Network installers need an outlet that joins a building's fixed data cable to ordinary patch cords. The product is an unshielded Cat5e RJ45 jack module for keystone openings in wall plates and patch panels. It is wired on site with the 110-type punch tool installers already carry. The finished wires must stay seated and visible for inspection. The cable is tied off at the panel, but the jack must survive a tug during installation. A jack must come out of its panel without tools or disturbing its neighbours.

| Need | Target or limit |
|---|---|
| Volume | 1,000,000 a year |
| Factory cost, complete | at most 0.80 USD |
| Size, wired and closed | at most 35 long, 20 wide, 25 high (mm) |
| Mass | at most 10 g |
| Panel | keystone: face 14.5 × 16.0 mm, opening 14.8 × 19.3 mm, sheet 1.5 to 1.6 mm; fitted from behind |
| Release from panel | one finger, at most 25 N |
| Plug | IEC 60603-7, body 11.68 mm wide, eight contacts at 1.02 mm |
| Contact force | at least 1 N each |
| Plug insertion; latched pull | at most 20 N; 50 N |
| Plug life | 750 matings |
| Cable | four pairs, solid conductors 0.40 to 0.64 mm, about 1 mm over insulation; jacket 5 to 5.5 mm |
| Cable tug; punch tool | 50 N; 150 N |
| Electrical duty | 1.5 A a contact, 57 V |
| Crosstalk loss at 100 MHz | near end 43 dB, far end 35 dB, with plugs whose own near-end loss is 34.4 to 36 dB |
| Surroundings | dry, indoors, −10 to 60 °C; plastics UL 94 V-0 |

---

**What the opening and the hand ask**

The keystone face and the plug fix the front. A 50 N pull on a latched plug puts 25 N on each of two catches. A 50 N cable tug is about 6 N a wire, and all of it reaches the joint between the rear pieces and the housing. The punch tool adds 150 N toward the front. The size limits settle the layout.

| Choice | Taken | Alternative and why it loses |
|---|---|---|
| Wire exit | straight back | Upward: board and towers need 1.6 + 11.1 = 12.7 mm on a 16 mm nose, or 28.7 mm against 25 |
| Terminals | two rows of four | One row of eight at 3.1 mm spans 21.7 mm between end slots, against 20 |
| Board | upright, 1.6 mm of depth | Lying behind the port it takes at least 14 mm, so the length grows from 30.8 to 43 mm against 35 |
| Housing | plastic | About 2 cm³ in zinc weighs 13 g, against 10 g for everything |
| Panel latch | moulded on the housing | A metal clip adds a piece and an assembly step to a 0.80 USD product |

The 3.1 mm slot spacing leaves about 0.5 mm of plastic between blade pockets.

**Cancelling the crosstalk that the plug brings**

Pair 3-6 straddles pair 4-5 in the plug. A plug with 36 dB of loss cannot give 43 dB through a jack that only passes signals on. Bent metal leads could compensate, but each correction would change a die. A two-layer board carries the eight tracks, crosses 4 and 5, and adds four capacitors of interleaved copper fingers. These can be trimmed in artwork, which the program doesn't draw.

**Eight springs at 1.02 mm**

Each contact is a phosphor-bronze hairpin, 0.6 × 0.45 mm, narrowed to 0.45 mm where it enters the plug. The leg slopes 22°. A comb floor lifts its tip by about 0.4 mm for preload. I estimate 1.1 to 1.7 N across the range of plugs. The highest plug brings the strip to its stress limit.

The board holes are 0.8 mm with 0.15 mm rings, so each needs 1.1 mm. They would overlap in one row at 1.02 mm. Alternate tails are therefore cranked 1.1 mm down to a second row, which also parts the lines early.

Seven ribs stand between the hairpins. The gap is 0.42 mm, so a rib can be only 0.36 mm thick.

**Cutting insulation and stopping the tool**

The fork gap is 0.32 mm, below the 0.40 mm conductor. A V, 1.2 mm wide at its mouth, receives the insulated wire. The tower slot is 0.7 mm wide and pinches the 1 mm insulation. Its floor stops the wire 1.6 mm above the fork's root, measured to the wire's centre. Blade tips stay 2.5 mm below the tower tips.

If one blade took the whole 150 N, its shoulders would press the board with 150 / ((2.4 − 1.05) × 0.4) = 280 MPa. FR4 stands about 400 MPa flatwise. The slot floor should take most of the blow. The two inner blades of the lower row stand about 1 mm inside the edge of the housing's rear opening, so the board bends there.

**In from behind, out with a finger**

A fixed ramp hooks below the opening; a sprung lip catches above it. Both stand 1.7 mm ahead of the shoulders, which suits sheet up to 1.6 mm. The latch is 12 mm wide and about 1 mm thick. Two ribs stop it after 1.37 mm, with the lip about 0.4 mm clear of the opening's edge.

A beam with a rigid root gives 1.5 × 1.08 × 1.37 / 7.1² = 4.4% strain. The root is itself a 1.3 mm web that bends, so I estimate 2.7% and 20 N at the lip. PC takes about 4% once but only 2.4% in repeated use, so the latch must become thinner or longer, and then be tested.

**Keeping the wires down**

A clear cap shows the wires. Its ribs stop 1.0 mm above the slot floors, and two hooks catch 0.35 mm behind ridges on the middle towers. A 4 mm slot lets the cable in sideways to a 5 mm seat. The cap steadies the jacket but doesn't clamp it.

**A million sets a year**

| Piece | Material | Process and demands on shape |
|---|---|---|
| Housing | PC V0 | Injection moulding along the plug axis; side slides for the snap arms, top slide for the latch; 0.5° draft, 3° on shut-offs |
| Terminal block | PC V0 | Injection moulding along the same axis; pockets and slots shut on each other; two slides for the towers' undercut necks |
| Spring carrier | PBT-GF30 V0 | Moulded round the springs; withstands soldering heat better than PC |
| Springs, 4 straight and 4 cranked | phosphor bronze | Progressive die; inside radius twice the thickness; gold over nickel |
| IDC blades, 8 | phosphor bronze | Progressive die, then tin; fork gap 0.8 of thickness |
| Board | FR4 | Etched, drilled and plated in panels |
| Cap | clear PC V0 | Injection moulding; windows behind the hooks avoid slides |

The springs' gold goes only on the wiped zone, plated on the reel. Masking loose springs would consume the cost target. Strip, resin and copper-clad laminate are bought in.

**Closing the jack from the rear**

1. Mould the carrier round the eight springs.
2. Push the tails through the board until the carrier's feet stand on it.
3. Solder the springs in one pass from the bare rear.
4. Press in the blades. Their tails are 0.12 mm tight across the corners, so no second solder pass is needed.
5. Slide this insert into the housing.
6. Snap on the terminal block. Its halves match, so it fits either way up.
7. Test the lines and pack the cap loose.

The block's rim stops 0.1 mm short of the housing. That travel lets the barbs drop in, and a small pip then holds the board forward.

**Check against the brief**

| Target | Verdict |
|---|---|
| Volume | Not shown: dies, moulds and panelled boards suit it, but cavities, cycle times and assembly rate must be worked out, with 8 million springs and 8 million blades a year |
| Cost | Not costed; moulded latch, local gold, press-fit blades and reversible block serve it, but pieces, assembly and tool share must be added up against 0.80 USD |
| Size | Met: 30.8 × 17.7 × 22.2 mm with cap |
| Mass | Met: 7 g |
| Panel fit | Met: 14.5 × 16.0 mm face, 1.7 mm grip; 14.7 mm wide at the shoulders in the 14.8 mm opening, whose edge preloads the latch by 0.15 mm |
| Release | To be tested, once the latch is changed as named above; the estimated 20 N bends it down to its ribs, but the lip clears the opening's edge after about 1.0 mm, at about 15 N on the lip or at least 15 × 7.1 / 5.5 = 19 N behind the panel, and more where a finger presses nearer the root |
| Plug fit | Met: port 11.8 to 12.0 mm wide over its draft, contacts at 1.02 mm |
| Contact force | To be tested; estimated 1.1 N at worst |
| Insertion | To be tested; springs add 8 × 1.7 × (tan 22° + 0.2) = 8 N, before the plug's latch |
| Plug pull | Met by calculation: 25 N over about 5.6 mm² shears each catch at 4.5 MPa, against about 40 MPa for PC |
| 750 matings | To be tested, once the springs' fatigue and lasting set under the highest plug are worked out |
| Cable and wires | To be tested; the cut through insulation needs first articles |
| Cable tug | To be tested; barbs see 50 / (2 × 5 × 0.5) = 10 MPa, but press-fit and wire grip are unproven |
| Punch load | To be tested, first on the lower inner blades |
| 1.5 A | To be tested; a spring of 12 mΩ loses 1.5² × 0.012 = 27 mW |
| 57 V | To be tested; the gaps are 0.42 mm between hairpins and smaller between the board's copper fingers |
| Near-end crosstalk | Missed with the poorest plug: estimated 40 dB; 43.4 dB with a 36 dB plug. Before release the tracks' coupling must be rebalanced together with the four capacitors, since more capacitance alone can worsen the far end, and sample boards must measure 43 dB near end and 35 dB far end with plugs of 34.4 and of 36 dB |
| Far-end crosstalk | Missed: estimated 32 dB, 3 dB short; the same rebalancing of tracks and fingers must recover it, with trimming after measurement |
| Surroundings | Flame rating not shown: grades must be chosen that hold V-0 at the 1.0 mm latch and the clear cap's 1.2 mm walls; temperature range to be tested |

The thin ribs between hairpins may not fill at first; their filling and venting must be settled before the mould is cut. I accept three trade-offs. The forks take a permanent set, so re-punching needs the same or a thicker wire. The cap's end wall stands 1.25 mm out on one side, so caps in a close row must face the same way. The cap cannot replace the cable tie.

design.py (build123d, millimetres) builds the pieces and their assembly, and ends with product, the parts list, where each made piece names the folder of its shop programs. Its other words: bodies: what moves as one, the first standing still; joins: how the copies of a body hold; joints: a tree, each at 0 in the pose drawn; after: joints that move first; loose: taken away before the rest moves; flexible: thin and springy; order: each copy with the way it comes from, and how far; show: about six seconds of the product at work; beside: lies by the product; limbs: a latch, tab or flap that bends as part of its piece; yearly: how many are made in a year; spec: the ratings, loads, sizes and flows of such a product; turn: leaves its place by turning; tools: tool points with their payload.

FILE: design.py
"""Cat5e unshielded keystone jack, 180-degree punch-down, with its stuffer cap.

The jack's origin is the middle of the nose's lower front edge; the plug goes in along +y.
"""
from math import radians, tan

from build123d import *


DRAFT = 0.5
LEAN = tan(radians(DRAFT))
SHUT_OFF = 3  # draft of the edges along which a mould's halves shut on each other
SHUT_LEAN = tan(radians(SHUT_OFF))
EDGE_R = 0.4
PLAY, FIT = 0.05, 0.1  # room on each side: close, and where moulded pieces must go together

# Housing
NOSE_W, NOSE_H, NOSE_L = 14.5, 16, 10  # keystone face; the shoulders bear on the panel's back
BODY_W, SEAM_Y = 16.4, 16.8
FOOT, TOP_Z = 2, 19.6
MID_Z = (TOP_Z - FOOT) / 2
POST_X, POST_Y = 6.8, 13.6
FIELD_W, FIELD_Z, FIELD_DEPTH = 11.8, (12.2, 14.8), 0.1
LATCH_W, LATCH_T, LATCH_TIP_Y, LATCH_ROOT_Y, LATCH_R = 12, 1, 5.3, 15.5, 1.2
LATCH_Z, LIP_H, CREST_Y = 19.35, 0.85, 7.4  # keystone cut-out 14.8 x 19.3: its edge preloads the latch by 0.15
LIP_Y = NOSE_L - 1.7  # keystone panel of 1.5 to 1.6: lip and fixed ramp bear on its front in one plane
STOP_X, STOP_Y, STOP_Z = 2.5, 8.4, 17  # two ribs that save the latch from overbending
RAMP_W, RAMP_Y = 9, (5.3, 7.8, LIP_Y)  # fixed keystone hook
CHANNEL_W = 13  # between the gussets
PORT_W, PORT_Z, PORT_L = 11.9, (4.2, 11.05), 8.6  # RJ45, IEC 60603-7
KEY_W, KEY_Z = 6.3, 1.2  # RJ45 latch slot
CATCH_GAP, CATCH_Z, CATCH_L = 4.06, 2.4, 2.4  # RJ45 latch catches
WALL = 1.2
BAY_W, ROOF_Z, CHAMBER_Z = 11.6, 14.85, 14.5  # room for the carrier and the springs
BAY_FLOOR = KEY_Z - (SEAM_Y - CATCH_L) * LEAN
PLUG_NOSE_Z = 7  # room for the plug's nose
COMB_Y, COMB_Z, COMB_SLOT = 10.2, (8.65, 9.65), 0.6  # its floor preloads the springs' tips by 0.4; its thin teeth fill no higher
DIVIDER_T, DIVIDER_Y, DIVIDER_Z = 0.36, 2.2, (11.5, 13.4)  # ribs between the springs' hairpins
DIVIDER_TIP, DIVIDER_LEAD = 0.24, 0.15  # their lead-in
RAIL_X, RAIL_Z = 4.65, 12.1  # at the rails' rear ends
ARM_W, ARM_X, ARM_SLIT = 5, (5.5, 6.5), 1  # snap arms that hold the block; they thicken toward their roots
BARB, BARB_L, SNAP_Y = 0.55, 1.2, 19  # the barbs, and where they bear on the block's catches

# Terminal block
BASE_Y, TIP_Y, TIP_R, END_R = 20.3, 29.5, 1.3, 1
RIM_Y = SEAM_Y + FIT  # the block can be pressed this much past its seat, so that the barbs drop in
TONGUE_H, TONGUE_Y, TONGUE_T = 10.6, 13.8, 1.1
ROW_IN, ROW_MID, ROW_NECK, ROW_OUT = 5.1, 6.7, 8.1, 8.8  # from the middle of the block
SLOT_X, SLOT_W, SLOT_Y, MOUTH = (-5.8, -2.7, 2.7, 5.8), 0.7, 24.5, 0.3  # 110-type slots, 22 to 26 AWG
WELL_W, WELL = 1.4, (5.85, 8.15)  # behind each slot's lips, for the punch tool and the cap's rib
GROOVE_W, GROOVE_DEPTH = 1, 0.3
NOTCH_W, NOTCH_Y, NOTCH_FLOOR = 2, 24.2, 7.3
RIDGE, RIDGE_Y, RIDGE_ANGLE = 0.5, 25.8, 65  # its steep back holds the cap with about 11 N a side
RIB_W, RIB_H = 1.2, 0.4
WINDOW_X = 4.7
POCKET_W, POCKET_T = 2.35, 0.55  # at the slot's floor; the pocket's ends save the tines from overbending
RELIEF_W, RELIEF_H = 10, 11.2
PIP_D, PIP_PRELOAD = 1.2, 0.04  # the relief's floor is a spring, and holds the board on the housing by this pip

# Board, carrier and contacts
BOARD_W, BOARD_H, BOARD_T, BOARD_R = 14, 17.5, 1.6, 0.5
BOARD_NECK = 10.1
FLOOR_Y = SEAM_Y + BOARD_T  # the board lies on the housing's rear face
RECESS_Y = FLOOR_Y + FIT + PLAY
TAIL_OUT, EYE_OUT = 0.6, 0.4  # how far the springs' and the blades' tails pass the board
RELIEF_Y = FLOOR_Y + TAIL_OUT + 2 * FIT
SPRING_HOLE, BLADE_HOLE = 0.8, 1
CARRIER_L, CARRIER_H, STAND_OFF = 3, 3.2, 0.3
CARRIER_AT = Vector(0, SEAM_Y - CARRIER_L / 2, ROOF_Z - PLAY - CARRIER_H / 2)
PITCH = 1.02  # RJ45
PIN_X = [(n - 3.5) * PITCH for n in range(8)]
SPRING_W, SPRING_T, SPRING_R = 0.6, 0.45, 0.9
CONTACT_W, NECK_Y = 0.45, (2.9, 3.3)  # RJ45: the leg that lies in the plug's groove is narrower
SHOULDER_Y = (15, 15.4)  # the tail steps in here, which keys it in the carrier
SPRING_SLOPE, SPRING_Y, SPRING_DROP = 22, (1.7, 3.8, 10.6), 2.7  # 1.1 to 1.7 N on plugs crimped to 5.89 to 6.15
TAIL_Z = (13.8, 12.7)  # odd and even pins
CRANK_Y, CRANK_ANGLE = 5.8, 40  # the two rows part early, for less crosstalk
BLADE_W, BLADE_TIP_W, BLADE_T, BLADE_TIP_Y = 2.4, 1.7, 0.4, 27
TAPER_Y = 19.9  # the blade narrows from here, so that its tines can spread in the pocket
TAIL_W, EYE_W, EYE_Y = 1.05, 0.35, (SEAM_Y + 0.35, FLOOR_Y - 0.25)  # press-fit eye, 0.12 tight across its corners
FORK_GAP, FORK_ROOT_Y, FORK_ROOT_D = 0.32, 23.4, 0.45  # short, stiff tines part the insulation and grip conductors of 0.40 to 0.64
VEE_W, VEE_L = 1.2, 1.4
PIN_HOLES = [(x, TAIL_Z[n % 2]) for n, x in enumerate(PIN_X)]
BLADE_HOLES = [(x, MID_Z + row) for row in (ROW_MID, -ROW_MID) for x in SLOT_X]

# Cap
CAP_WALL, CAP_PLATE, CAP_R = 1.2, 1.3, 0.9
CAP_IN = ROW_OUT + FIT
CAP_Z = (-BODY_W / 2 - PLAY - CAP_WALL, 7.5)
SKIRT_L, STUFFER_L, STUFFER_T = 4.9, 4, 1.15
TOOTH_W, TOOTH_L, TOOTH_Z = 1.5, 0.8, 4.3
HOOK_W, HOOK_GRIP, HOOK_BACK = 1.5, 0.35, RIDGE_Y - TIP_Y
FINGER_W, FINGER_SLIT = 3.2, 0.7
CABLE_D, CABLE_SLOT, CABLE_SLOT_Z = 5, 4, -6.5  # a Cat5e jacket of 5 to 5.5 flattens through the slot and sits tight in the seat
CAP_AT = (-30.5, 6.4, -CAP_Z[0])


def about(width, centre=0):
    """The two sides of a width."""
    return centre - width / 2, centre + width / 2


def both_sides(flank, centre=0):
    """An outline from its right flank."""
    return [(centre + u, *rest) for u, *rest in flank] + [(centre - u, *rest) for u, *rest in flank[::-1]]


def pad(x, y, z, r=0, taper=DRAFT, mode=Mode.ADD):
    """A prism that spans x and z at y[0], and narrows by its draft toward y[1]."""
    with BuildSketch(Plane((sum(x) / 2, y[0], sum(z) / 2), x_dir=(1, 0, 0), z_dir=(0, y[1] - y[0], 0))) as section:
        size = abs(x[1] - x[0]), abs(z[1] - z[0])
        RectangleRounded(*size, r) if r else Rectangle(*size)
    return extrude(section.sketch, abs(y[1] - y[0]), taper=taper, mode=mode)


def profile(plane, span, points, mode=Mode.ADD):
    """An outline on a plane, extruded over a span of its normal; a point's third number rounds that corner."""
    with BuildSketch(plane.offset(span[0])) as section:
        with BuildLine():
            Polyline([p[:2] for p in points], close=True)
        make_face()
        for u, v, r in (p for p in points if len(p) == 3):
            fillet(section.vertices().sort_by_distance((u, v, 0))[0], r)
    return extrude(section.sketch, span[1] - span[0], dir=plane.z_dir, mode=mode)


def top_at(y):
    """The height of the latch's top, which falls by its draft toward the rear."""
    return LATCH_Z - (y - LIP_Y) * LEAN


def port():
    """The room for the plug, with the stepped notch for its latch."""
    grow = PORT_L * LEAN / 2
    with BuildPart() as room:
        pad(about(PORT_W + 2 * grow), (0, PORT_L), (PORT_Z[0] - grow, PORT_Z[1] + grow))
        pad(about(KEY_W), (0, CATCH_L), (CATCH_Z, PORT_Z[1]), taper=0)
        pad(about(CATCH_GAP), (0, CATCH_L), (KEY_Z, PORT_Z[1]), taper=0)
    return room.part


def spring_window():
    """The opening between the rails of the port's roof; it widens toward the rear"""
    with BuildPart() as room:
        pad(about(2 * RAIL_X), (COMB_Y, WALL), (COMB_Z[1], RAIL_Z + WALL), taper=SHUT_OFF)
    return room.part


def latch_slot():
    """The room for the plug's latch and nose; it has the RJ45 width at the catches and widens behind them"""
    with BuildPart() as room:
        pad(about(KEY_W + 2 * (COMB_Y - CATCH_L) * SHUT_LEAN), (COMB_Y, CATCH_L), (0, PLUG_NOSE_Z), taper=SHUT_OFF)
        pad(about(BAY_W), (SEAM_Y, CATCH_L), (BAY_FLOOR, ROOF_Z), mode=Mode.INTERSECT)
    return room.part


def channel(depth=2 * FOOT):
    """The relief behind the fixed ramp; it widens toward the rear"""
    with BuildPart() as room:
        pad(about(CHANNEL_W), (SEAM_Y, RAMP_Y[2]), (-depth, WALL), taper=SHUT_OFF)
        pad(about(BODY_W), (SEAM_Y, RAMP_Y[2]), (-depth - WALL, 0.02), mode=Mode.INTERSECT)
    return room.part


def make_housing():
    side, grow = BODY_W / 2, SEAM_Y * LEAN
    with BuildPart() as housing:
        # Panel latch
        under = LATCH_Z - LATCH_T
        profile(Plane.YZ, about(BODY_W), [
            (LATCH_TIP_Y, under, 0.1), (LATCH_TIP_Y, under + 0.25, 0.2), (CREST_Y, LATCH_Z + LIP_H, 1), (LIP_Y, LATCH_Z + LIP_H),
            (LIP_Y, LATCH_Z), (SEAM_Y, top_at(SEAM_Y)), (SEAM_Y, under - 1), (LATCH_ROOT_Y, under - 1),
            (LATCH_ROOT_Y, under - grow, 0.3)])
        profile(Plane.XY, (NOSE_H, TOP_Z + 2 * LIP_H), [
            (-LATCH_W / 2, LATCH_TIP_Y, LATCH_R), (LATCH_W / 2, LATCH_TIP_Y, LATCH_R),
            (LATCH_W / 2 + grow, SEAM_Y), (-LATCH_W / 2 - grow, SEAM_Y)], Mode.INTERSECT)

        # Body with shoulders, stop posts and gussets
        with BuildPart() as body:
            profile(Plane.YZ, about(BODY_W), [
                (NOSE_L, -NOSE_L * LEAN), (POST_Y, -POST_Y * LEAN), (SEAM_Y, -FOOT), (SEAM_Y, top_at(SEAM_Y)),
                (POST_Y, top_at(POST_Y), 0.7), (POST_Y, NOSE_H + POST_Y * LEAN), (NOSE_L, NOSE_H + NOSE_L * LEAN)])
            fillet([e for f in body.faces().filter_by(Axis.X) for e in f.edges() if e.center().Y < SEAM_Y - PLAY], EDGE_R)
            profile(Plane.YZ, about(2 * POST_X), [
                (0, NOSE_H), (LATCH_ROOT_Y, NOSE_H + LATCH_ROOT_Y * LEAN, 0.5), (LATCH_ROOT_Y, 2 * TOP_Z), (0, 2 * TOP_Z)], Mode.SUBTRACT)

        # Nose, with its label field and the fixed ramp
        pad(about(NOSE_W + 2 * grow), (SEAM_Y, 0), (-grow, NOSE_H + grow), r=EDGE_R + grow)
        fillet(housing.faces().sort_by(Axis.Y)[0].edges(), 0.25)
        pad(about(FIELD_W), (0, FIELD_DEPTH), FIELD_Z, taper=0, mode=Mode.SUBTRACT)
        profile(Plane.YZ, about(RAMP_W), [(RAMP_Y[0], 0), (RAMP_Y[1], -FOOT), (RAMP_Y[2], -FOOT), (RAMP_Y[2], 0)])
        add(channel(), mode=Mode.SUBTRACT)
        for s in (-1, 1):
            pad(about(WALL, s * STOP_X), (LATCH_ROOT_Y + EDGE_R, STOP_Y), (NOSE_H - WALL / 2, STOP_Z))

        # Rooms that open to the rear: insert bay, spring chamber, latch slot and cored corners
        pad(about(BAY_W), (SEAM_Y, COMB_Y), (BAY_FLOOR, ROOF_Z), mode=Mode.SUBTRACT)
        pad(about(BAY_W), (SEAM_Y, WALL), (RAIL_Z, CHAMBER_Z), mode=Mode.SUBTRACT)
        add([spring_window(), latch_slot()], mode=Mode.SUBTRACT)
        for s in (-1, 1):
            pad((s * (KEY_W / 2 + WALL), s * BAY_W / 2), (SEAM_Y, WALL), (BAY_FLOOR, PORT_Z[0] - 1), mode=Mode.SUBTRACT)

        # Dividers on the front wall
        flank = [(DIVIDER_T / 2, WALL), (DIVIDER_T / 2 - (DIVIDER_Y - WALL) * LEAN, DIVIDER_Y - DIVIDER_LEAD), (DIVIDER_TIP / 2, DIVIDER_Y)]
        for x in PIN_X[1:]:
            profile(Plane.XY, DIVIDER_Z, both_sides(flank, x - PITCH / 2))

        # Port
        add(port(), mode=Mode.SUBTRACT)
        mouth = housing.edges().filter_by(Axis.X).group_by(Axis.Y)[0]
        fillet(mouth.filter_by_position(Axis.Z, CATCH_Z - PLAY, PORT_Z[0] + PLAY), EDGE_R)

        # Comb in the plug's stop wall; its slots flare to catch the springs
        flank = [(COMB_SLOT / 2, COMB_Z[0]), (COMB_SLOT / 2, COMB_Z[1] - 0.4), (COMB_SLOT / 2 + FIT, COMB_Z[1] + FIT)]
        for x in PIN_X:
            profile(Plane.XZ, (-COMB_Y, -PORT_L), both_sides(flank, x), Mode.SUBTRACT)

        # Seats for the block's tongues, snap arms, and room for the blades' tails
        rear, seat = (TONGUE_Y - FIT, SEAM_Y), side - TONGUE_T - FIT
        for s in (-1, 1):
            pad((s * seat, s * side), rear, about(TONGUE_H + 2 * FIT, MID_Z), taper=0, mode=Mode.SUBTRACT)
            pad((s * WINDOW_X, s * side), rear, about(ARM_W + 2 * ARM_SLIT, MID_Z), taper=0, mode=Mode.SUBTRACT)
            profile(Plane.XY, about(ARM_W, MID_Z), [(s * x, y) for x, y in [
                (ARM_X[0] - PLAY, COMB_Y), (seat, COMB_Y), (seat, rear[0]), (ARM_X[1], SNAP_Y), (ARM_X[1] + BARB, SNAP_Y),
                (ARM_X[1] + BARB, SNAP_Y + 0.4), (ARM_X[1], SNAP_Y + BARB_L), (ARM_X[0] + PLAY, SNAP_Y + BARB_L)]])
            for x in SLOT_X:
                z = [MID_Z + s * row for row in (ROW_MID - 2 * BLADE_T, ROW_MID + BLADE_T)]
                pad(about(TAIL_W + FIT, x), (SEAM_Y, SEAM_Y - EYE_OUT - 2 * FIT), z, mode=Mode.SUBTRACT)
    return housing.part


def make_block():
    side, blade = BODY_W / 2, MID_Z + ROW_MID
    with BuildPart() as block:
        # Upper half: base and one row of towers, whose heads stand proud of their necks
        profile(Plane.YZ, about(BODY_W), [(p[0], MID_Z + p[1], *p[2:]) for p in [
            (RIM_Y, 0), (BASE_Y, 0), (BASE_Y, ROW_IN), (TIP_Y, ROW_IN + (TIP_Y - BASE_Y) * LEAN, TIP_R), (TIP_Y, ROW_OUT, TIP_R),
            (SLOT_Y + 0.6, ROW_OUT, 1), (SLOT_Y, ROW_NECK), (BASE_Y, ROW_NECK), (BASE_Y, TOP_Z - MID_Z, 0.5), (RIM_Y, TOP_Z - MID_Z)]])
        pad(about(BODY_W), (RIM_Y, TIP_Y + 1), (-FOOT, TOP_Z), mode=Mode.INTERSECT)
        flanks = block.faces().sort_by(Axis.X)
        fillet([e for f in (flanks[0], flanks[-1]) for e in f.edges() if e.center().Y > RIM_Y + PLAY and e.center().Z > MID_Z + PLAY], 0.3)
        profile(Plane.XY, (MID_Z, TOP_Z), both_sides([(side, RIM_Y), (side, TIP_Y, END_R)]), Mode.INTERSECT)

        # Wire slots with flared mouths, grooves under them, and the blades' pockets with their funnels
        for x in SLOT_X:
            half = SLOT_W / 2
            flank = [(half, SLOT_Y), (half + (TIP_Y - SLOT_Y) * LEAN, TIP_Y - 2 * MOUTH), (half + MOUTH, TIP_Y)]
            profile(Plane.XY, (MID_Z, TOP_Z), both_sides(flank, x), Mode.SUBTRACT)
            pad(about(WELL_W, x), (TIP_Y, TIP_Y - STUFFER_L - 0.2), [MID_Z + z for z in WELL], mode=Mode.SUBTRACT)
            pad(about(GROOVE_W, x), (BASE_Y, SLOT_Y), (MID_Z + ROW_NECK - GROOVE_DEPTH, TOP_Z), taper=0, mode=Mode.SUBTRACT)
            for y, draft in ((RECESS_Y, 2 * DRAFT), (TIP_Y, DRAFT)):
                grow = 2 * abs(y - SLOT_Y) * tan(radians(draft))
                pad(about(POCKET_W + grow, x), (y, SLOT_Y), about(POCKET_T + grow, blade), taper=draft, mode=Mode.SUBTRACT)
            funnel = [(RECESS_Y, blade - 0.55), (RECESS_Y + 0.8, blade), (RECESS_Y, blade + 0.55)]
            profile(Plane.YZ, about(BLADE_W + FIT, x), funnel, Mode.SUBTRACT)

        # Middle tower: a rib, and a notch with the ridge that the cap clicks over
        pad(about(RIB_W), (BASE_Y, NOTCH_Y), (blade, MID_Z + ROW_NECK + RIB_H), taper=0)
        floor = MID_Z + NOTCH_FLOOR
        profile(Plane.YZ, about(NOTCH_W), [
            (NOTCH_Y, TOP_Z), (NOTCH_Y, floor), (RIDGE_Y, floor), (RIDGE_Y + RIDGE / tan(radians(RIDGE_ANGLE)), floor + RIDGE),
            (RIDGE_Y + 2 * RIDGE, floor + RIDGE), (TIP_Y, floor), (TIP_Y, TOP_Z)], Mode.SUBTRACT)
        mirror(about=Plane.XY.offset(MID_Z))

        # Recess for the board, and a relief for its solder joints that fits either way up
        pad(about(BOARD_W + 2 * FIT), (RIM_Y, RECESS_Y), about(BOARD_H + 3 * FIT, MID_Z), mode=Mode.SUBTRACT)
        pad(about(RELIEF_W), (RECESS_Y, RELIEF_Y), about(RELIEF_H, MID_Z), taper=0, mode=Mode.SUBTRACT)
        with BuildSketch(Plane.XZ.offset(-RELIEF_Y)):
            with Locations((0, MID_Z)):
                Circle(PIP_D / 2)
        extrude(amount=RELIEF_Y - FLOOR_Y + PIP_PRELOAD, taper=2 * DRAFT)

        # Side tongues; behind each, a catch and a window for the housing's snap arm
        for s in (-1, 1):
            pad((s * (side - TONGUE_T), s * side), (RIM_Y, TONGUE_Y), about(TONGUE_H, MID_Z))
            z = about(ARM_W + 3 * FIT, MID_Z)
            pad((s * WINDOW_X, s * (side - TONGUE_T)), (RECESS_Y, BASE_Y), z, taper=0, mode=Mode.SUBTRACT)
            profile(Plane.XY, z, [(s * x, y) for x, y in [
                (side - TONGUE_T, RIM_Y), (ARM_X[1] + PLAY, SNAP_Y - 0.2), (ARM_X[1] + PLAY, SNAP_Y),
                (side - TONGUE_T / 2, SNAP_Y), (side - TONGUE_T / 2, RIM_Y)]])
    return block.part


def hook_window(outer):
    """The room behind the right hook, out to x = outer; it widens toward the plate and through it"""
    grow = (CAP_PLATE - HOOK_BACK) * SHUT_LEAN
    with BuildPart() as room:
        pad((NOTCH_FLOOR - grow, outer + CAP_PLATE * SHUT_LEAN), (CAP_PLATE, HOOK_BACK), about(HOOK_W + 2 * grow), taper=SHUT_OFF)
    return room.part


def make_cap():
    """Origin in the middle of the plate's inner face; x runs across the rows."""
    out, inner = CAP_IN + CAP_WALL, ROW_IN - FIT
    with BuildPart() as cap:
        # Right half: plate with the cable's notch and seat
        profile(Plane.XZ, (-CAP_PLATE, 0), [
            (0, CAP_Z[0]), (out, CAP_Z[0]), (out, CAP_Z[1], CAP_R), (CABLE_SLOT / 2, CAP_Z[1], 1.9),
            (CABLE_SLOT / 2, CABLE_SLOT_Z, CABLE_SLOT / 2 - 0.3), (0, CABLE_SLOT_Z)])
        fillet([e for e in cap.faces().sort_by(Axis.Y)[-1].edges() if e.center().X > PLAY and e.center().Z > CAP_Z[0] + PLAY], 0.6)
        with BuildSketch(Plane.XZ):
            Circle(CABLE_D / 2)
        extrude(amount=-CAP_PLATE, mode=Mode.SUBTRACT)

        # End wall, inner wall, and the skirt with its four teeth
        pad((-out, out), (0, -SKIRT_L), (CAP_Z[0], CAP_Z[0] + CAP_WALL))
        pad((inner - CAP_WALL, inner), (0, -STUFFER_L), CAP_Z)
        pad((CAP_IN, out), (0, -SKIRT_L - TOOTH_L), CAP_Z)
        gaps = [(CAP_Z[0] + TOOTH_W, -TOOTH_Z - TOOTH_W / 2), about(2 * TOOTH_Z - TOOTH_W), (TOOTH_Z + TOOTH_W / 2, CAP_Z[1] - TOOTH_W)]
        for z in gaps:
            pad((CAP_IN, out), (-SKIRT_L - TOOTH_L, -SKIRT_L), z, taper=0, mode=Mode.SUBTRACT)
        fillet(cap.edges().filter_by(Axis.X).group_by(Axis.Y)[0], EDGE_R)

        # Stuffer ribs, stepped to pass the blades: each wire is held down by its rib and by the inner wall
        for z in SLOT_X:
            pad((WELL[0] + FIT, WELL[1] - FIT), (0, -STUFFER_L), about(STUFFER_T, z))
            pad((ROW_IN, ROW_MID + BLADE_T / 2 + FIT), (-STUFFER_L, BLADE_TIP_Y - TIP_Y + 0.2), about(WELL_W, z), taper=0, mode=Mode.SUBTRACT)

        # Hook on a slit finger, and the window behind it
        for s in (-1, 1):
            pad((CAP_IN - PLAY, out + PLAY), (-SKIRT_L, 0), (s * FINGER_W / 2, s * (FINGER_W / 2 + FINGER_SLIT)), mode=Mode.SUBTRACT)
        tip, root = NOTCH_FLOOR + RIDGE - HOOK_GRIP, out - CAP_WALL / 2
        profile(Plane.XY, about(HOOK_W), [(root, HOOK_BACK), (tip, HOOK_BACK), (tip, HOOK_BACK - 0.2), (tip + 0.4, -SKIRT_L), (root, -SKIRT_L)])
        add(hook_window(CAP_IN), mode=Mode.SUBTRACT)
        pad((NOTCH_FLOOR, out), (CAP_PLATE, CAP_PLATE / 2), about(HOOK_W), taper=0, mode=Mode.SUBTRACT)
        split(bisect_by=Plane.YZ)
        mirror(about=Plane.YZ)
    return cap.part

def carrier_body():
    """Origin at CARRIER_AT. It stands on the board on two feet and bears on the housing's roof"""
    side, rear = BAY_W / 2 - FIT, CARRIER_L / 2
    with BuildPart() as body:
        profile(Plane.XY, about(CARRIER_H), both_sides([
            (side, -rear, 0.6), (side, rear), (side - WALL, rear), (side - WALL - STAND_OFF, rear - STAND_OFF)]))
        chamfer(body.edges().group_by(Axis.Z)[-1].sort_by(Axis.Y)[0], 0.3)
    return body.part


def contacts():
    """The eight springs, as they lie in the carrier."""
    springs = make_spring(), make_spring(True)
    return [Pos(Vector(x, 0, 0) - CARRIER_AT) * springs[n % 2] for n, x in enumerate(PIN_X)]


def make_carrier():
    """Moulded round the springs' roots"""
    with BuildPart() as carrier:
        add(carrier_body())
        add(contacts(), mode=Mode.SUBTRACT)
    return carrier.part


def board_outline():
    """Corners (x, z), with a notch for each snap arm."""
    notch = ARM_W / 2 + 0.3
    right = [(BOARD_W / 2, -BOARD_H / 2), (BOARD_W / 2, -notch), (BOARD_NECK / 2, -notch), (BOARD_NECK / 2, notch), (BOARD_W / 2, notch), (BOARD_W / 2, BOARD_H / 2)]
    return [(s * x, MID_Z + s * z) for s in (1, -1) for x, z in right]


def make_board():
    """Lies flat, with the springs' side up"""
    with BuildPart() as board:
        with BuildSketch() as outline:
            Polygon(*board_outline(), align=None)
            fillet(outline.vertices(), BOARD_R)
            for spots, d in ((PIN_HOLES, SPRING_HOLE), (BLADE_HOLES, BLADE_HOLE)):
                with Locations(spots):
                    Circle(d / 2, mode=Mode.SUBTRACT)
        extrude(amount=BOARD_T)
    return board.part


def spring_path(cranked):
    """Corners (y, z) of a spring's middle line, from the tail forward, round the hairpin and down into the port."""
    high, low = TAIL_Z
    front, knee, tip = SPRING_Y
    tail = [(FLOOR_Y + TAIL_OUT, high)]
    if cranked:
        tail = [(FLOOR_Y + TAIL_OUT, low), (CRANK_Y, low), (CRANK_Y - (high - low) / tan(radians(CRANK_ANGLE)), high)]
    under = high - SPRING_DROP
    return tail + [(front, high), (front, under), (knee, under), (tip, under - (tip - knee) * tan(radians(SPRING_SLOPE)))]


def make_spring(cranked=False):
    """Hairpin contact; the even pins' tails are cranked down to a second row of holes"""
    with BuildPart() as spring:
        with BuildLine(Plane.YZ):
            FilletPolyline(spring_path(cranked), radius=SPRING_R + SPRING_T / 2)
        with BuildSketch(Plane.XZ.offset(-FLOOR_Y - TAIL_OUT)):
            with Locations((0, TAIL_Z[cranked])):
                Rectangle(SPRING_W, SPRING_T)
        sweep()

        # Tail and contact leg are narrower
        wide, narrow = SPRING_W / 2, CONTACT_W / 2
        for (start, end), z in ((SHOULDER_Y, TOP_Z), (NECK_Y, TAIL_Z[1] - SPRING_R)):
            for s in (-1, 1):
                profile(Plane.XY, (0, z), [(s * wide, start), (s * narrow, end), (s * narrow, BASE_Y), (s * SPRING_W, BASE_Y)], Mode.SUBTRACT)
    return spring.part


def blade_flank():
    """The right edge of a blade, from its tail's point up to the tine's tip."""
    return [(TAIL_W / 4, SEAM_Y - EYE_OUT), (TAIL_W / 2, EYE_Y[0]), (TAIL_W / 2, FLOOR_Y), (BLADE_W / 2, FLOOR_Y),
            (BLADE_W / 2, TAPER_Y), (BLADE_TIP_W / 2, BLADE_TIP_Y)]


def fork_flank():
    """The right edge of the fork, from its root to the mouth of the V."""
    return [(FORK_GAP / 2, FORK_ROOT_Y), (FORK_GAP / 2, BLADE_TIP_Y - VEE_L), (VEE_W / 2, BLADE_TIP_Y)]


def make_blade():
    """Insulation displacement fork with tapered tines; its tail is pressed into the board up to the shoulders"""
    with BuildPart() as blade:
        # The V has square sheared edges; this die coins no bevel on them
        profile(Plane.XY, about(BLADE_T), both_sides(blade_flank() + fork_flank()[::-1]))
        with Locations((0, FORK_ROOT_Y)):
            Hole(FORK_ROOT_D / 2)
        with BuildSketch():
            SlotCenterPoint((0, sum(EYE_Y) / 2), (0, EYE_Y[1]), EYE_W)
        extrude(amount=BLADE_T, both=True, mode=Mode.SUBTRACT)
    return blade.part


if __name__ == "__main__":
    jack = Location((0, 0, FOOT))
    straight, cranked, blade = make_spring(), make_spring(True), make_blade()
    assembly = Compound(children=[
        jack * make_housing(),  # Housing-1
        jack * make_block(),  # Terminal block-1
        jack * Location((0, FLOOR_Y, 0), (90, 0, 0)) * make_board(),  # Board-1
        jack * Location(CARRIER_AT) * make_carrier(),  # Spring carrier-1
        *[jack * Location((x, 0, 0)) * straight for x in PIN_X[::2]],  # Straight contact spring
        *[jack * Location((x, 0, 0)) * cranked for x in PIN_X[1::2]],  # Cranked contact spring
        *[jack * Location((x, 0, z)) * blade for x, z in BLADE_HOLES],  # IDC blade
        Location(CAP_AT) * make_cap(),  # Stuffer cap-1
    ])

SPRINGS = [f"{kind} contact spring-{n}" for kind in ("Straight", "Cranked") for n in range(1, 5)]
BLADES = [f"IDC blade-{n}" for n in range(1, 9)]
HOOKS = {"left hook": -1, "right hook": 1}
HOOK_BEND = 5.5
LATCH_BEND = 10.9  # down on the housing's own stop ribs; the lip is then 0.45 under the edge of the cut-out

# The cap has no guide: a hand takes it behind the jack, turns it a quarter and pushes it onto the towers.
CAP_SWING = [(CAP_AT[0] + FOOT + MID_Z - CAP_AT[2]) / 2, 0, (CAP_AT[0] + FOOT + MID_Z + CAP_AT[2]) / 2]
CAP_SEAT = TIP_Y - CAP_AT[1]
CAP_CLEAR = CAP_SEAT + SKIRT_L + 2 * TOOTH_L

product = {
    "name": "Cat5e UTP keystone jack, 180-degree punch-down",
    "yearly": 1000000,
    "pieces": {
        "Housing": {"folder": "housing", "material": "PC V0", "finish": "white plastic"},
        "Terminal block": {"folder": "terminal_block", "material": "PC V0", "finish": "white plastic"},
        "Board": {"folder": "board", "material": "FR4"},
        "Spring carrier": {"folder": "spring_carrier", "material": "PBT-GF30 V0", "finish": "white plastic"},
        "Straight contact spring": {"folder": "straight_spring", "material": "phosphor bronze", "finish": "gold", "flexible": True},
        "Cranked contact spring": {"folder": "cranked_spring", "material": "phosphor bronze", "finish": "gold", "flexible": True},
        "IDC blade": {"folder": "idc_blade", "material": "phosphor bronze", "finish": "tin"},
        "Stuffer cap": {"folder": "stuffer_cap", "material": "PC V0", "finish": "clear"},
    },
    "bodies": {"jack": ["Housing-1"], "cap": ["Stuffer cap-1"]},
    "beside": ["Stuffer cap-1"],
    "joins": [["Terminal block-1", "Housing-1", "snap"], *[["Spring carrier-1", spring, "overmould"] for spring in SPRINGS],
              *[[spring, "Board-1", "solder"] for spring in SPRINGS], *[[blade, "Board-1", "press"] for blade in BLADES]],
    "joints": [{"name": "cap", "type": "turn-slide", "on": "jack", "moves": "cap", "loose": True, "at": CAP_SWING, "axis": [0, 1, 0],
                "range": {"slide": [0, CAP_CLEAR], "turn": [0, 90]}, "after": {"cap.slide": CAP_CLEAR}}],
    "limbs": [
        {"name": "latch", "of": "Housing-1", "at": [0, LATCH_ROOT_Y, FOOT + LATCH_Z - LATCH_T / 2], "axis": [1, 0, 0], "range": [0, LATCH_BEND],
         "box": [[-LATCH_W / 2 - 0.3, 0, STOP_Z + 0.5], [LATCH_W / 2 + 0.3, LATCH_ROOT_Y - 0.1, TOP_Z + 2 * LIP_H]]},
        *[{"name": name, "of": "Stuffer cap-1", "at": [CAP_AT[0] + s * (CAP_IN + CAP_WALL / 2), *CAP_AT[1:]], "axis": [0, 0, s], "range": [0, HOOK_BEND],
           "box": [[s * CAP_IN - 2, -SKIRT_L - 1, -FINGER_W / 2 - 0.3], [s * CAP_IN + 2, -0.1, FINGER_W / 2 + 0.3]]} for name, s in HOOKS.items()]],
    "order": [
        {"group": "insert", "steps": [
            {"put": SPRINGS},
            {"put": ["Spring carrier-1"], "from": [0, 1, 0], "travel": 6},  # moulded round them
            {"put": ["Board-1"], "from": [0, 1, 0], "travel": 5},  # soldered in one pass, while its rear is still bare
            {"put": BLADES, "from": [0, 1, 0], "travel": 5}]},
        {"put": ["Housing-1"]},
        {"put": ["@insert"], "from": [0, 1, 0], "travel": 22},
        {"put": ["Terminal block-1"], "from": [0, 1, 0], "travel": 16},
        {"put": ["Stuffer cap-1"], "from": [0, 0, 1], "travel": 25}],  # packed loose; the installer snaps it on over the wires
    "show": [{"move": {"cap.slide": CAP_CLEAR}, "seconds": 1}, {"move": {"cap.turn": 90}, "seconds": 1.3},
             {"move": {"cap.slide": CAP_SEAT + 2, **dict.fromkeys(HOOKS, HOOK_BEND)}, "seconds": 1},
             {"move": {"cap.slide": CAP_SEAT}, "seconds": 0.5}, {"move": dict.fromkeys(HOOKS, 0), "seconds": 0.2},
             {"move": {"latch": LATCH_BEND}, "seconds": 1}, {"move": {"latch": 0}, "seconds": 1}],
    "spec": {"mates": [["Housing-1", "keystone jack"], ["Housing-1", "RJ45 jack"], ["Terminal block-1", "110 punch-down"]],
             # Wiring a new jack takes a punch tool. Like any keystone, it is tilted off its fixed ramp before it is pulled
             "swap": {"pull": [0, 1, 0], "grip": "Terminal block-1", "release": "latch", "tools": True},
             "loads": [
                 *[{"on": "Housing-1", "newtons": 25, "way": [0, -1, 0], "at": [s * (KEY_W + CATCH_GAP) / 4, CATCH_L, FOOT + CATCH_Z - 0.5]}
                   for s in (-1, 1)],  # a pull of 50 N on the latched plug
                 {"on": "Terminal block-1", "newtons": 150, "way": [0, -1, 0], "at": [SLOT_X[1], SLOT_Y, FOOT + MID_Z + ROW_MID]},  # the punch tool
                 {"on": "Terminal block-1", "newtons": 50, "way": [0, 1, 0], "at": [0, BASE_Y, FOOT + MID_Z]}],  # a pull on the cable, which comes by way of blades and board
             "volts": 57, "amps": {SPRINGS[0]: 1.5, BLADES[0]: 1.5}, "grams": 7},  # all eight lines have this rating
}
